We need the hose half of a cam and groove coupling, for people who empty waste tanks and fill water tanks on caravans and small pump sets. It's a socket with a hose tail, locked by lever and worked by hand with no tools. The hose has a 32 mm bore, and hose plus band clamp can be 50 mm across. The other half is the standard 1-1/4 inch adapter to A-A-59326: 45.5 mm outside, with a round groove of 11.1 mm radius, 35 mm across its root, centred 16.5 mm from the nose. Those groove figures are our assumption, so check them before tooling. It must take the standard gasket, 49.2 x 34.5 x 6.35 mm, and the owner must be able to swap it by hand.

Rate it for 6 bar at 20 °C with a factor of three against breaking. It'll see greasy water, rain and up to 60 °C in the sun; less pressure is fine when it's hot. Leave at least 20 mm clear for the water. Keep it under 115 mm long and 200 g, and let it pass through a 95 mm round hatch when uncoupled and folded shut. Shutting a lever should take no more than 100 N. People lean on levers, so allow 130 N on the end of one at either end of its travel. It also has to stay coupled on a shaking pump, and a 40 N snag on a lever mustn't open it.

We'll make 50,000 a year. We're a moulding shop, for plastics and small metal parts, with some wire work and light machining. We have no wax casting, and plastic sections over about 6.5 mm tend to come out with voids.

---

**1. What the coupling has to hold**

I design for 6.8 bar (100 psi), a little over the 6 bar asked. On the 46 mm socket that pushes the adapter out with 0.68 x π/4 x 46² = 1,130 N. The squeezed gasket adds up to about 1,090 N, an estimate still to be tested. A lever takes 150 N at its end, to cover the 130 N.

**2. Two levers, folding back along the hose**

One lever would be quicker. At 6 bar, though, it would carry the whole 1,000 N of pressure from one side, and the adapter has 0.5 to 0.9 mm of play in which to tilt. Two opposite levers pull straight, and each takes half.

The cam bears on the groove's sloping flank, so the pin load is (565 + 545) / cos 40° = 1,450 N. It points toward the mouth and outward.

**3. A cam that locks on the gasket's own push**

The pivots stand 20 mm behind the mouth and 29.5 mm from the axis. The cam is 16.5 mm in diameter and 3.3 mm off its pivot. Shut, it reaches 4.35 mm into the bore and pushes the nose about 1 mm into the gasket, 16% of its thickness.

The contact force then passes 0.9 mm from the pivot, on the side that turns the lever toward the hose. By my estimate the lever is 16° past centre. This all depends on the assumed groove.

The lever swings from 4° past parallel to 125° open. From 80° on, the cam is clear of the bore.

**4. A socket that guides, and a recess that keeps the gasket**

The bore is 46.4 mm at the mouth and 46.0 mm from 20 mm in. The adapter's outside only guides it; the seal is on the flat nose.

The recess is 49.4 mm in diameter and 6.5 mm wide. The gasket overlaps the bore by 1.6 mm a side, so it stays in when uncoupled, yet a finger can fold it out.

**5. Body material**

Unfilled polypropylene yields at about 33 MPa, which is what I estimate at the root of the recess, so it has no margin. Glass-filled nylon is strong when dry, but takes up water, swells and softens. I choose polypropylene with 30% glass, which also stands greasy water.

The ears are 9.3 mm thick at the pin. Half the pin load on one hole gives 725 / (5.93 x 9.3) = 13 MPa. As 9.3 mm is over the 6.5 mm limit, each ear has a short pocket to either side of the pin, which leaves about 1.6 mm of wall beside the hole.

**6. Levers that take a lean**

At 150 N the worst section of the handle is 20 mm from the pivot: 150 x 37 / 41 mm³ = 135 MPa. Polypropylene with 30% glass breaks at about 84 MPa, so the lever is stainless steel 304. Metal injection moulding gives the cam, T section and eye in one shot. The web thickens from 2.6 mm near the eye to 6.5 mm at the neck.

Bridges between the ears stop the lever at both ends of its swing. The tip, 57 mm from the pivot, stops 26 mm from the axis, 1 mm clear of the 50 mm clamp. No finger fits under it there, so each lever has a pull ring.

**7. Pins that stay in plastic**

Retaining rings would need grooves and pin ends standing out of the ears. I use a plain 5.9 mm pin, 28.8 mm long, sunk 0.2 mm below each face. A 4 mm knurl of 6.1 mm bites only the ear that the pin enters first; the hole is 5.93 mm.

If the ears carry it at mid-thickness, it bends to 5,400 / 20.2 = 270 MPa. Cold-drawn 304 wire can be had above 800 MPa.

**8. A lock against shaking**

A catch inside the lever would add a spring and a moving piece. Instead, each lever has a 2 mm wire clip, which goes through 3 mm holes in its ears, in front of a nib on the cam. The lever can then lift only about 4°. A single clip would leave the other lever to its past-centre hold, about 30 N at the tip without line pressure, where the snag is 40 N. When not in use each clip hangs on its lever's pull ring.

**9. Two barbs on the tail**

The barbs are 34.3 mm on a 31.4 mm shank, so they stretch the hose by 7%. They stand 29.5 mm apart, with nearly 20 mm of plain shank between them for a clamp. A third at that spacing would make the coupling 130 mm long, over the limit. The water way is 24 mm, opening to 25.2 mm at the end.

**Making the pieces**

- **Body:** injection moulded in one piece, in a mould of two halves with cores for the bores, windows and ear pockets. This asks for 1.5° of draft on the ears and 0.6° on the cores. The recess is an undercut, so it is turned, in one chucking with the gasket's seat. The pin holes are reamed. At about a minute a shot, 50,000 take some 830 hours on one cavity.
- **Levers:** metal injection moulded, with pockets that even out the cam's walls; then reamed, and tumbled until the cam's face is no rougher than Ra 0.8 µm.
- **Pins:** cut from wire, chamfered at one end and knurled at the other.
- **Rings and clips:** formed from spring wire, zinc plated and baked.
- **Gasket:** nitrile of 65 Shore A, compression moulded to the standard size.
- **Bought in:** wire and moulding materials only.

**Assembly**

1. Trim the body; gauge the bore and seat.
2. Fold the gasket and let it spring into its recess.
3. Set each lever between its ears and press in its pin, smooth end first.
4. Wind a ring through each lever's eye, then hang a clip on each ring.
5. Shut the levers on a test adapter and pressure test samples.

**Check against the brief**

The model still lacks three things called for below: the ribs outside the band and the seat's back, a body grade stabilised against sunlight, and stainless wire for the rings and clips.

- **Adapter:** the bore fits, with 0.5 to 0.9 mm of play. The groove is to be checked against the standard before tooling.
- **Gasket:** met; standard size, changed by hand. The squeeze may vary by about 0.25 mm, so sealing with the thinnest gaskets is to be tested.
- **Hose and clamp:** met, with 1 mm between clamp and lever.
- **6 bar with a factor of three:** missed at the root of the recess. I estimate 33 MPa there at design load and 31 MPa at 6 bar. That is a factor of 2.7 along the glass fibres and 1.6 across them, and about the limit for lasting load at 20 °C. The standard gasket and the 57 mm band leave only 3.8 mm of wall. Before release the band and the seat's back must get ribs outside, until the root sees no more than 1.6 x 31 / 3 = 16.5 MPa at 6 bar, or the socket could burst. A thicker band alone won't do: it is moulded 5.5 mm thick before the recess is turned, and the 1 mm more that the void limit allows would still leave about 31 x (3.8 / 4.8)² = 19 MPa. The ribs have still to be worked out, and cost grams and room under the levers.
- **60 °C:** to be tested; a lower hot rating must be set.
- **Water way of 20 mm:** met, 24 mm.
- **Filling water tanks:** not shown for drinking water. The buyer must say if it's needed; the body and gasket then need approved grades.
- **Length and mass:** met, 101 mm and about 175 g.
- **95 mm hatch:** met, about 85 mm across the ears, with rings and clips laid along the hose.
- **100 N to shut:** estimated at 73 N with usual friction, or 86 N for the first lever if it is shut alone, but just missed at about 101 N with dry, rough cams. To be tested with one lever shut alone, the harder case. The cams are held to Ra 0.8 µm for this; if the test still shows more than 100 N, they need a finer limit and longer tumbling.
- **130 N lean:** to be tested. At 150 N the front stop bears 950 N on about 16 mm², or 60 MPa, and may dent. Sintered 304 yields at perhaps 170 MPa, so the handle's margin is thin too. If the stop dents it must get a longer face, and if the handle bends, a thicker web.
- **Shaking and a 40 N snag:** the snag is met on paper with both clips in. It puts 40 x 57 / 8 = 285 N on a clip, which bends the wire to about 285 x 10.8 / 4 / 0.785 = 980 MPa if the nib bears only at mid-span; 2 mm spring wire breaks above 1,500 MPa. Whether the clips stay in on a shaking pump is to be tested; if not, their throats must grip harder. A lever left without its clip has only its past-centre hold, about 30 N at the tip without line pressure, and misses.
- **Outdoor use:** levers and pins suit it. Polypropylene turns brittle in sunlight, so the body needs a stabilised black grade. Rings and clips will rust first, where their zinc rubs off, so they must change to stainless spring wire before release.
- **Voids and cracks:** to be tested. First shots are cut open at the pins and recess, and the ears checked for cracks where the knurl bites; any crack calls for a smaller knurl.

design.py (build123d, millimetres) builds the pieces and their assembly, and ends with product, the parts list, where each made piece names the folder of its shop programs. Its other words: bodies: what moves as one, the first standing still; joins: how the copies of a body hold; joints: a tree, each at 0 in the pose drawn; after: joints that move first; holds_by: the pair that keeps a setting, or hand, or load; lifted: off the floor for this move; flexible: thin and springy; stops: copies that meet at the end of a range; order: each copy with the way it comes from, and how far; show: about six seconds of the product at work; slack: loose by nature, but captive; in_place: wound, tied or threaded where it sits; yearly: how many are made in a year; spec: the ratings, loads, sizes and flows of such a product; tolerances: datums, sizes and fits that matter, by piece.

FILE: design.py
"""Cam and groove coupler, type C: 1-1/4 inch socket to a 32 mm hose tail."""
from math import cos, radians, sin, tan

from build123d import *


# Body: its axis is X, the mouth is at x = 0, the pins stand along Z
LENGTH, SOCKET_LENGTH = 101, 45.8
BORE, MOUTH_D = 46, 46.4  # cam and groove socket to A-A-59326, for the 45.5 adapter; its outer half keeps the core's draft
RIM_D, WAIST_D, RIM_WIDTH, BAND_FRONT = 57, 53, 8.5, 34
STEP = (RIM_D - WAIST_D) / 2
EDGE_R, MOUTH_CHAMFER = 1, 0.6
BACK_RISE, BACK_R = 2, 1.5  # the back of the socket is a cone that stiffens the gasket's seat
SHANK_D, BARB_D, TIP_D = 31.4, 34.3, 31  # for hose of 32 mm bore
BARBS, BARB_LENGTH, BARB_BACK = (63, 92.5), 9.5, 0.2
TAIL_BORE = 24
DEPTH = 41.6  # to the gasket's seat
RECESS_D, RECESS_WIDTH, RECESS_R = 49.4, 6.5, 1.2
RIB_IN, RIB_OUT = 18, 20.8  # from the axis
SPRUE_X, SPRUE_D, SPRUE_STUB = -40, 4.5, 0.05  # under the band and 0.8 as thick as it, to pack it; trimmed flush
DRAFT, CORE_DRAFT = 1.5, 0.6
TAPER_END = MOUTH_CHAMFER + (MOUTH_D - BORE) / 2 / tan(radians(CORE_DRAFT))

# Ears
PIVOT_X, PIVOT_Y = -20, 29.5
EAR_BACK, EAR_FRONT, EAR_TIP, EAR_ROOT, EAR_SHOULDER, EAR_REACH = -34.5, -6.5, 7, 19, 30, 40
EAR_TOP, EAR_GAP, EAR_R = 14.6, 10.4, 0.6
# A short pocket to each side of the pin keeps the ear from voids; round the pin it is solid
EAR_POCKETS = ((-28, 7), (-12.8, 5.4))  # middle and width of each
EAR_POCKET_Z, EAR_POCKET_HEIGHT, EAR_POCKET_FLOOR = 10.5, 2.5, 23.5
BLEND_R, BLEND_ARC = 2.5, 54  # from the back of the ears into the band
WINDOW, WINDOW_R = (-32.8, -10.4), 1.5
PIN_HOLE, PIN_SINK = 5.93, 6.5  # reamed: the pin's plain shank is a push fit, and only its knurl bites
CLIP_HOLE, CLIP_X, CLIP_Y, SPOT_D, SPOT_DEPTH = 3, -18, 37.3, 7, 0.6
MARK_D, MARK_DEPTH, MARK_PITCH, MARK_Y, TAIL_MARK = 4.6, 0.2, 15, 25.6, -56.5  # ejector marks

# Cam arm: the pivot is at the origin, the handle runs along X, its back faces +Y
ARM_WIDTH, ARM_HOLE, ARM_DRAFT = 10, 6, 0.6
# The adapter's groove is assumed to be R11.1 with a root of 35, centred 16.5 from its nose
CAM_D, CAM_THROW, CAM_ANGLE = 16.5, 3.3, -48  # shut, it is 4.4 into the bore and 16 degrees past centre
# The cam's face is tumbled to Ra 0.8 µm or finer, to keep down the force to shut it
# The nib is as wide as the arm, and meets the safety clip within 4 degrees of shut
NIB_REACH, NIB_ANGLES, NIB_FOOT = 9.2, (80, 101), 113
BACK, NECK, KNEE, TIP_ANGLE = 11, 15.5, 49.5, 55
NECK_LENGTH, NECK_ANGLE = 11.5, 19.5
HEEL, HEEL_END, HEEL_RUNOUT = 2.5, 15, 20  # the web deepens to a flat heel, which lands on the rear stop
FLANGE, FLANGE_SLOPE, WEB_START, THROAT_R = 1.3, 30, 11.2, 7
WEB, WEB_EDGE, WEB_END, EYE_EDGE = 2.6, 4.5, 40, 0.5
WEB_ROOT = 6.5  # the web thickens from eye to cam, for 150 N on the handle
EYE, EYE_D, EYE_CHAMFER = (46.5, 5.2), 4.8, 0.6
PANEL_X, PANEL_LENGTH, PANEL_WIDTH, PANEL_DEPTH, PANEL_R = 30.5, 27, 5.5, 0.4, 0.6
ARM_RADII = [2.4, 1, 8, 4, 4, 0.5, 2, 3, 1, 3, 0.4]  # throat, heel (2), web's end, eye, tip, knee, neck, nib (3)
SEAT_START, SEAT_RADII = 42, (4, 1.5)
POCKET_DRAFT, PANEL_DRAFT = 3, 10
POCKET_R, POCKET_WIDTH, POCKET_ARC = 7, 3, (-85, 115)  # keeps the cam's walls even
SHUT, OPEN = -4, 125  # shut, the tip clears a hose and clamp of 52 across; open, cam and nib are out of the bore
REAR_STOP, FRONT_STOP, STOP_LEAN = 4, 3, 0.5  # the arm's stops bridge the ears at both ends of the window

# Pivot pin of cold-drawn wire, with a straight knurl at its upper end
PIN_D, PIN_LENGTH, PIN_LEAD = 5.9, 28.8, 0.5
KNURL_D, KNURL_LENGTH, KNURL_TEETH, KNURL_DEPTH, KNURL_GROOVE = 6.1, 4, 20, 0.3, 1  # sharp crests, which cut into the upper ear

# Gasket: the standard one for 1-1/4 inch couplers; the cams squeeze it by 1
GASKET_OD, GASKET_ID, GASKET_T, GASKET_R = 49.2, 34.5, 6.35, 1

# Pull ring and safety clip
RING_WIRE, CLIP_WIRE = 1.8, 2
RING_R, RING_WIND, RING_PITCH = 15, 600, 1.9  # a split ring of 1 2/3 turns
CLIP_EYE_R, CLIP_R = 4.3, 4
CLIP_LEG, CLIP_END = 40, 3  # the last bend is the throat, which snaps shut under the lower ear
CLIP_PRELOAD = 3  # degrees that the eye is closed further than it sits: the throat presses with 7 N
CLIP_BENDS = [(CLIP_LEG, -208, CLIP_EYE_R), (8.6, 45, CLIP_R), (8.2, -43, CLIP_R), (7.9, 51, CLIP_R)]  # straight, angle, radius


def polar(r, angle):
    return Vector(r * cos(radians(angle)), r * sin(radians(angle)))


def lean(height, angle):
    return height * tan(radians(angle))


def on_neck(along):
    """The place on the back of the arm's neck, so far from the nib."""
    return Vector(NECK, BACK) - polar(NECK_LENGTH - along, NECK_ANGLE)


def on_body(angle, at):
    """Where a place on the far arm lies on the body, when the arm is open by that angle."""
    turned = Vector(at).rotate(Axis.Z, angle)
    return Vector(PIVOT_X - turned.X, PIVOT_Y + turned.Y)


def ear_gap():
    """The room between a pair of ears, which widens outward."""
    with BuildPart() as gap:
        with BuildSketch(Plane.XZ.offset(-EAR_ROOT)), Locations(((EAR_BACK + EAR_FRONT) / 2, 0)):
            Rectangle(EAR_FRONT - EAR_BACK + 2 * BLEND_R, EAR_GAP)
        extrude(amount=-2 * EAR_REACH, taper=-CORE_DRAFT)
    return gap.part


def ear_pockets():
    """The pockets of one ear, which open outward like the gap."""
    with BuildPart() as pockets:
        with BuildSketch(Plane.XZ.offset(-EAR_REACH)):
            for x, width in EAR_POCKETS:
                with Locations((x, EAR_POCKET_Z)):
                    SlotOverall(width, EAR_POCKET_HEIGHT)
        extrude(amount=EAR_REACH - EAR_POCKET_FLOOR, taper=CORE_DRAFT)
    return pockets.part


def four_ears():
    rim = RIM_D / 2
    with BuildPart() as stops:  # each face lies against the arm at one end of its swing
        with BuildSketch():
            inner, outer = on_body(SHUT, (HEEL_END - REAR_STOP, HEEL)), on_body(SHUT, (HEEL_END, HEEL))
            Polygon((inner.X, EAR_ROOT), inner, outer, (outer.X - STOP_LEAN, EAR_ROOT), align=None)
            inner, outer = on_body(OPEN, on_neck(0)), on_body(OPEN, on_neck(FRONT_STOP))
            Polygon((inner.X, EAR_ROOT), (EAR_FRONT, EAR_ROOT), (EAR_FRONT - STOP_LEAN, EAR_SHOULDER), outer, inner, align=None)
        extrude(amount=EAR_TOP)

    with BuildPart() as ears:
        with BuildSketch() as outline:
            Polygon((EAR_FRONT, EAR_ROOT), (EAR_FRONT, EAR_SHOULDER), (PIVOT_X + EAR_TIP / 2, EAR_REACH),
                    (PIVOT_X - EAR_TIP / 2, EAR_REACH), (EAR_BACK, EAR_SHOULDER), (EAR_BACK, EAR_ROOT), align=None)
            fillet(outline.vertices().filter_by(lambda v: v.Y > EAR_ROOT + 1), 2 * EDGE_R)
        extrude(amount=EAR_TOP, taper=DRAFT)
        fillet(ears.faces().sort_by(Axis.Z)[-1].edges(), EAR_R)
        with Locations((CLIP_X, CLIP_Y, EAR_TOP)):
            Cylinder(SPOT_D / 2, 2 * SPOT_DEPTH, mode=Mode.SUBTRACT)
        with Locations((CLIP_X, CLIP_Y)):
            Hole(CLIP_HOLE / 2)
        add([ear_gap(), ear_pockets()], mode=Mode.SUBTRACT)
        add(stops.part & ear_gap())
        with BuildSketch(Pos(-BAND_FRONT - BLEND_R, rim + BLEND_R)):
            Polygon((0, 0), (0, -BLEND_R - 1), (BLEND_R + 1, -BLEND_R - 1), (BLEND_R + 1, -1), (BLEND_R, -1), align=None)
            Circle(BLEND_R, mode=Mode.SUBTRACT)
        revolve(axis=Axis.X, revolution_arc=BLEND_ARC / 2)
        mirror(about=Plane.XY)
        mirror(about=Plane.XZ)
    return ears.part


def body_shell():
    """The outside of the body with its windows, before the bores are taken out."""
    rim, shank, barb = RIM_D / 2, SHANK_D / 2, BARB_D / 2
    with BuildPart() as waist:  # what is taken out between rim and band, but for the four ribs
        with BuildSketch(Pos(-(BAND_FRONT + RIM_WIDTH) / 2, rim)):
            Trapezoid(BAND_FRONT - RIM_WIDTH + 2 * STEP, 2 * STEP, 45, rotation=180)
        revolve(axis=Axis.X)
        with BuildSketch(Plane.XY.offset(EAR_TOP + 0.5)), GridLocations(0, RIB_IN + RIB_OUT, 1, 2):
            Rectangle(LENGTH, RIB_OUT - RIB_IN)
        ribs = extrude(amount=rim - EAR_TOP, taper=DRAFT, mode=Mode.SUBTRACT)
        mirror(ribs, about=Plane.XY, mode=Mode.SUBTRACT)

    with BuildPart() as shell:
        with BuildSketch() as section:
            Polygon((0, 0), (0, rim), (-SOCKET_LENGTH, rim),
                    (-SOCKET_LENGTH - BACK_RISE, shank), (BARB_BACK - BARBS[0], shank), (-BARBS[0], barb),
                    (-BARBS[0] - BARB_LENGTH, shank), (BARB_BACK - BARBS[1], shank), (-BARBS[1], barb),
                    (-LENGTH, TIP_D / 2), (-LENGTH, 0), align=None)
            fillet(section.vertices().group_by(Axis.Y)[-1], EDGE_R)
            fillet(section.vertices().sort_by_distance((-SOCKET_LENGTH - BACK_RISE, shank))[0], BACK_R)
        revolve(axis=Axis.X)
        add(waist.part, mode=Mode.SUBTRACT)
        add(four_ears())
        with BuildSketch(Plane.XZ.offset(-EAR_ROOT)) as opening, Locations((sum(WINDOW) / 2, 0)):
            Rectangle(WINDOW[1] - WINDOW[0], EAR_GAP)
            fillet(opening.vertices().group_by(Axis.X)[0], WINDOW_R)
        window = extrude(amount=-RIM_D / 2, taper=-CORE_DRAFT, mode=Mode.SUBTRACT)
        mirror(window, about=Plane.XZ, mode=Mode.SUBTRACT)
        with Locations((PIVOT_X, 0, EAR_TOP)), GridLocations(MARK_PITCH, 2 * MARK_Y, 2, 2):
            Cylinder(MARK_D / 2, 2 * MARK_DEPTH, mode=Mode.SUBTRACT)
        with Locations((TAIL_MARK, 0, shank)):
            Cylinder(MARK_D / 2, 3 * MARK_DEPTH, mode=Mode.SUBTRACT)
        with BuildSketch(Plane.XY.offset(-rim - SPRUE_STUB)), Locations((SPRUE_X, 0)):
            Circle(SPRUE_D / 2)
        extrude(amount=STEP)
    return shell.part


def make_body():
    mouth, bore, recess, tail = MOUTH_D / 2, BORE / 2, RECESS_D / 2, TAIL_BORE / 2
    with BuildPart() as body:
        add(body_shell())
        with BuildSketch() as room:
            Polygon((0, 0), (0, mouth + MOUTH_CHAMFER), (-MOUTH_CHAMFER, mouth), (-TAPER_END, bore),
                    (RECESS_WIDTH - DEPTH, bore), (RECESS_WIDTH - DEPTH, recess), (-DEPTH, recess), (-DEPTH, tail),
                    (-LENGTH, tail + lean(LENGTH - DEPTH, CORE_DRAFT)), (-LENGTH, 0), align=None)
            fillet(room.vertices().sort_by_distance((-DEPTH, recess))[0], RECESS_R)
        revolve(axis=Axis.X, mode=Mode.SUBTRACT)
        with Locations((PIVOT_X, PIVOT_Y, EAR_TOP), (PIVOT_X, -PIVOT_Y, EAR_TOP)):
            CounterSinkHole(PIN_HOLE / 2, PIN_SINK / 2, counter_sink_angle=90)
    return body.part


def make_arm(hole=ARM_HOLE):
    cam, r = polar(CAM_THROW, CAM_ANGLE), CAM_D / 2
    foot = cam + polar(r, NIB_FOOT)
    throat, under = cam.X + r, BACK - FLANGE
    tip = KNEE + lean(BACK - EYE_EDGE, 90 - TIP_ANGLE)
    inner_knee = KNEE - lean(FLANGE, TIP_ANGLE / 2)
    relief = (ARM_WIDTH - WEB) / 2
    top = Plane.XY.offset(ARM_WIDTH / 2)
    with BuildPart() as arm:
        with BuildSketch():
            with BuildLine():
                ThreePointArc(foot, cam - (0, r), (throat, cam.Y))
                FilletPolyline((throat, cam.Y), (throat, HEEL), (HEEL_END, HEEL), (HEEL_RUNOUT, WEB_EDGE), (WEB_END, WEB_EDGE),
                               (EYE[0], EYE_EDGE), (tip, EYE_EDGE), (KNEE, BACK), (NECK, BACK), on_neck(0),
                               *[polar(NIB_REACH, angle) for angle in NIB_ANGLES], foot, radius=ARM_RADII)
            make_face()
        extrude(amount=ARM_WIDTH / 2, taper=ARM_DRAFT)
        # T section: the flange thickens toward the web
        with BuildSketch(top) as hollow:
            Polygon((WEB_START, -BACK), (EYE[0] + 2, -BACK), (EYE[0] + 2, under), (WEB_START, under), align=None)
            fillet(hollow.vertices().group_by(Axis.Y)[-1].sort_by(Axis.X)[0], THROAT_R)
        flank = Plane((SEAT_START, 0, WEB / 2), z_dir=((WEB_ROOT - WEB) / 2, 0, SEAT_START - WEB_START))
        add(extrude(amount=-relief, taper=FLANGE_SLOPE, mode=Mode.PRIVATE).split(flank), mode=Mode.SUBTRACT)
        # Flat seat round the eye, out to the bent tip
        with BuildSketch(top) as seat:
            Polygon((SEAT_START, -1), (inner_knee + lean(under + 1, 90 - TIP_ANGLE), -1), (inner_knee, under),
                    (SEAT_START, under), align=None)
            corners = seat.vertices().group_by(Axis.Y)[-1].sort_by(Axis.X)
            fillet(corners[0], SEAT_RADII[0])
            fillet(corners[1], SEAT_RADII[1])
        extrude(amount=-relief, taper=POCKET_DRAFT, mode=Mode.SUBTRACT)
        with BuildSketch(top):
            SlotArc(CenterArc((0, 0), POCKET_R, *POCKET_ARC, mode=Mode.PRIVATE), POCKET_WIDTH)
        extrude(amount=-relief, taper=POCKET_DRAFT, mode=Mode.SUBTRACT)
        Hole(hole / 2)
        with Locations((*EYE, WEB / 2)):
            CounterSinkHole(EYE_D / 2, EYE_D / 2 + EYE_CHAMFER, counter_sink_angle=90)
        mirror(about=Plane.XY)
        with BuildSketch(Plane.XZ.offset(-BACK)), Locations((PANEL_X, 0)):
            RectangleRounded(PANEL_LENGTH, PANEL_WIDTH, PANEL_R)
        extrude(amount=PANEL_DEPTH, taper=PANEL_DRAFT, mode=Mode.SUBTRACT)
    return arm.part


def make_pin():
    with BuildPart() as pin:
        Cylinder(PIN_D / 2, PIN_LENGTH, align=(Align.CENTER, Align.CENTER, Align.MIN))
        chamfer(pin.edges().sort_by(Axis.Z)[0], PIN_LEAD)
        with BuildSketch(Plane.XY.offset(PIN_LENGTH)):
            Circle(KNURL_D / 2)
        extrude(amount=-KNURL_LENGTH)
        with BuildSketch(Plane.XY.offset(PIN_LENGTH)), PolarLocations(KNURL_D / 2, KNURL_TEETH):
            Polygon((-KNURL_DEPTH, 0), (0, -KNURL_GROOVE / 2), (0, KNURL_GROOVE / 2), align=None)
        extrude(amount=KNURL_LENGTH, dir=(0, 0, -1), mode=Mode.SUBTRACT)
    return pin.part


def make_gasket():
    with BuildPart() as gasket:
        with BuildSketch(Plane.XZ), Locations(((GASKET_OD + GASKET_ID) / 4, GASKET_T / 2)):
            RectangleRounded((GASKET_OD - GASKET_ID) / 2, GASKET_T, GASKET_R)
        revolve(axis=Axis.Z)
    return gasket.part


def make_ring():
    with BuildPart() as ring:
        with BuildLine():
            coil = Helix(RING_PITCH, RING_PITCH * RING_WIND / 360, RING_R)
        with BuildSketch(Plane(coil @ 0, z_dir=coil % 0)):
            Circle(RING_WIRE / 2)
        sweep(is_frenet=True)
    return ring.part


def make_clip():
    with BuildPart() as clip:
        with BuildLine():
            at, heading = Vector(CLIP_LEG, 0), Vector(-1, 0)
            for straight, angle, radius in CLIP_BENDS:
                leg = Line(at, at + heading * straight)
                bend = JernArc(leg @ 1, heading, radius, angle)
                at, heading = bend @ 1, bend % 1
            Line(at, at + heading * CLIP_END)
        with BuildSketch(Plane.YZ.offset(CLIP_LEG)):
            Circle(CLIP_WIRE / 2)
        sweep()
    return clip.part


def on_wire(angle):
    """The place on a ring's wire, so many degrees from its start."""
    return Rot(0, 0, angle) * Pos(RING_R, 0, RING_PITCH * angle / 360)


def point(place, *at):
    return [round(v, 3) for v in (place * Pos(*at)).position]


def way(place, *along):
    return [round(v, 5) for v in (place * Pos(*along)).position - place.position]


ROLL, NEAR_OPEN, FAR_OPEN = 14, 41.5, 15.5
BODY = Pos(0, 0, RIM_D / 2) * Rot(ROLL, 0, 0)
NEAR_ARM = BODY * Pos(PIVOT_X, -PIVOT_Y) * Rot(0, 0, 180 + NEAR_OPEN)
FAR_ARM = BODY * Pos(PIVOT_X, PIVOT_Y) * Rot(180, 0, 180 + FAR_OPEN)
NEAR_EYE, FAR_EYE = NEAR_ARM * Pos(EYE) * Pos(-0.4, -0.3), FAR_ARM * Pos(EYE) * Pos(-0.8, 0.6)
NEAR_RING = NEAR_EYE * Rot(26, -42, 112) * on_wire(336).inverse()
FAR_RING = FAR_EYE * Rot(127, -35, -134) * on_wire(288).inverse()
NEAR_CLIP = Pos(-52, -46.8, CLIP_WIRE / 2) * Rot(0, 0, 54) * Rot(36, 0, 0)
# Hung by its eye from the lowest place on the far ring, with its end down on the table
FAR_CLIP = Pos(-71.9, 34.5, 18.7) * Rot(0, 0, 113) * Rot(0, 20, 0) * Rot(90, 0, 0) * Pos(0, -CLIP_EYE_R)

if __name__ == "__main__":
    arm, pin, ring, clip = make_arm(), make_pin(), make_ring(), make_clip()
    assembly = Compound(children=[
        BODY * make_body(),  # Body-1
        BODY * Pos(-DEPTH, 0) * Rot(0, 90, 0) * make_gasket(),  # Gasket-1
        NEAR_ARM * arm,  # Cam arm-1
        FAR_ARM * arm,  # Cam arm-2
        *[BODY * Pos(PIVOT_X, y, -PIN_LENGTH / 2) * pin for y in (-PIVOT_Y, PIVOT_Y)],  # Pivot pin
        NEAR_RING * ring,  # Pull ring-1
        FAR_RING * ring,  # Pull ring-2
        NEAR_CLIP * clip,  # Safety clip-1
        FAR_CLIP * clip,  # Safety clip-2
    ])

UP = way(BODY, 0, 0, 1)
NEAR_SWING, FAR_SWING = 90, 55
PRESSURE, HAND = 6.8, 150
PIN_LOAD, PIN_LOAD_ANGLE = 1450, 40  # 565 N of pressure and up to 545 N of gasket along the axis, on the groove's sloping flank
product = {
    "name": "Cam and groove coupler, type C, 32 mm hose tail",
    "yearly": 50000,
    "pieces": {
        "Body": {"folder": "body", "material": "PP-GF30", "finish": "black plastic"},
        "Gasket": {"folder": "gasket", "material": "rubber NBR", "finish": "black rubber"},
        "Cam arm": {"folder": "cam_arm", "material": "stainless steel 304", "finish": "stainless steel"},
        "Pivot pin": {"folder": "pivot_pin", "material": "stainless steel 304", "finish": "stainless steel"},
        # Yellow passivated spring wire; its turns part under 10 N to wind through the eye
        "Pull ring": {"folder": "pull_ring", "material": "spring steel", "finish": "#c2a53c zinc", "flexible": True},
        # Its legs spring 4 mm apart to pass over the ring, and 1 mm to pass over the ears
        "Safety clip": {"folder": "safety_clip", "material": "spring steel", "finish": "zinc steel", "flexible": True},
    },
    "bodies": {"body": ["Body-1", "Gasket-1", "Pivot pin-1", "Pivot pin-2"], "near arm": ["Cam arm-1"], "far arm": ["Cam arm-2"],
               "near ring": ["Pull ring-1"], "far ring": ["Pull ring-2"], "near clip": ["Safety clip-1"], "far clip": ["Safety clip-2"]},
    "joins": [["Pivot pin-1", "Body-1", "press"], ["Pivot pin-2", "Body-1", "press"]],
    # The knurl alone holds the pin, so it is gauged over its crests
    "tolerances": {"Pivot pin": {"datums": [[PIN_D / 2, 0, PIN_LENGTH / 2]],
                                 "features": [{"at": [0, 0, PIN_LENGTH - KNURL_LENGTH / 2], "d": KNURL_D, "size": "h11"}]}},
    "joints": [
        # On an adapter the gasket holds both levers shut past centre; without one they swing freely
        {"name": "near lever", "type": "hinge", "on": "body", "moves": "near arm", "at": point(NEAR_ARM, 0, 0), "axis": way(NEAR_ARM, 0, 0, 1),
         "range": [SHUT - NEAR_OPEN, OPEN - NEAR_OPEN], "after": {"near pull.turn": NEAR_SWING}, "holds_by": "hand", "lifted": True},
        {"name": "far lever", "type": "hinge", "on": "body", "moves": "far arm", "at": point(FAR_ARM, 0, 0), "axis": way(FAR_ARM, 0, 0, 1),
         "range": [SHUT - FAR_OPEN, OPEN - FAR_OPEN], "after": {"far pull.turn": FAR_SWING}, "holds_by": "posed", "lifted": True},
        # The rings also slide round through their eyes
        {"name": "near pull", "type": "ball", "on": "near arm", "moves": "near ring", "at": point(NEAR_EYE, 0, 0), "axis": way(NEAR_EYE, 1, -1, 2), "slack": True},
        {"name": "far pull", "type": "ball", "on": "far arm", "moves": "far ring", "at": point(FAR_EYE, 0, 0), "axis": way(FAR_EYE, -2, 1, 4), "slack": True},
        # The clips are parked here; in use each is pulled off its ring and pushed through both ears in front of its lever's nib
        {"name": "near dangle", "type": "ball", "on": "near ring", "moves": "near clip", "at": point(NEAR_CLIP, 0, CLIP_EYE_R), "axis": UP, "slack": True},
        {"name": "far dangle", "type": "ball", "on": "far ring", "moves": "far clip", "at": point(FAR_CLIP, 0, CLIP_EYE_R), "axis": UP, "slack": True},
    ],
    "stops": [{"joint": joint, "at": end - drawn, "between": [copy, "Body-1"]}
              for joint, drawn, copy in (("near lever", NEAR_OPEN, "Cam arm-1"), ("far lever", FAR_OPEN, "Cam arm-2")) for end in (SHUT, OPEN)],

    "order": [
        {"put": ["Body-1"]},
        {"put": ["Gasket-1"], "path": [[0, 0, (GASKET_OD - BORE) / 2], [50, 0, 0]]},  # folded by hand, it springs open in its recess
        {"put": ["Cam arm-1"], "from": way(BODY, 0, -1, 0), "travel": 30},
        {"put": ["Cam arm-2"], "from": way(BODY, 0, 1, 0), "travel": 30},
        {"put": ["Pivot pin-1", "Pivot pin-2"], "from": UP, "travel": 35},
        {"put": ["Pull ring-1", "Pull ring-2"], "in_place": "wound"},
        {"put": ["Safety clip-1", "Safety clip-2"], "in_place": "threaded"},  # their legs are sprung over the rings' wire
    ],
    "show": [
        {"move": {"near lever": 110 - NEAR_OPEN, "far lever": 110 - FAR_OPEN, "near pull.turn": NEAR_SWING, "far pull.turn": FAR_SWING}, "seconds": 1.5},
        {"move": {"near lever": SHUT - NEAR_OPEN, "far lever": SHUT - FAR_OPEN}, "seconds": 2.5},
        {"move": {"near lever": 20, "far lever": 20 + NEAR_OPEN - FAR_OPEN}, "seconds": 1.2},
        {"move": {"near lever": 0, "far lever": 0, "near pull.turn": 0, "far pull.turn": 0}, "seconds": 1},
    ],
    "spec": {
        "grams": 175,
        "mates": [["Body-1", "cam and groove 1-1/4"], ["Body-1", "hose 32"]],
        "flows": [{"of": "water", "bar": PRESSURE, "in": point(BODY, -2, 0), "out": point(BODY, 2 - LENGTH, 0), "bore": 23}],
        "loads": [{"in": "Body-1", "bar": PRESSURE}, {"joint": "near lever", "newtons": HAND}, {"joint": "far lever", "newtons": HAND},
                  *[{"on": f"Pivot pin-{k}", "newtons": PIN_LOAD, "way": way(BODY, *polar(1, side * PIN_LOAD_ANGLE)),
                     "at": point(BODY, PIVOT_X, side * PIVOT_Y)} for k, side in ((1, -1), (2, 1))]],
    },
}
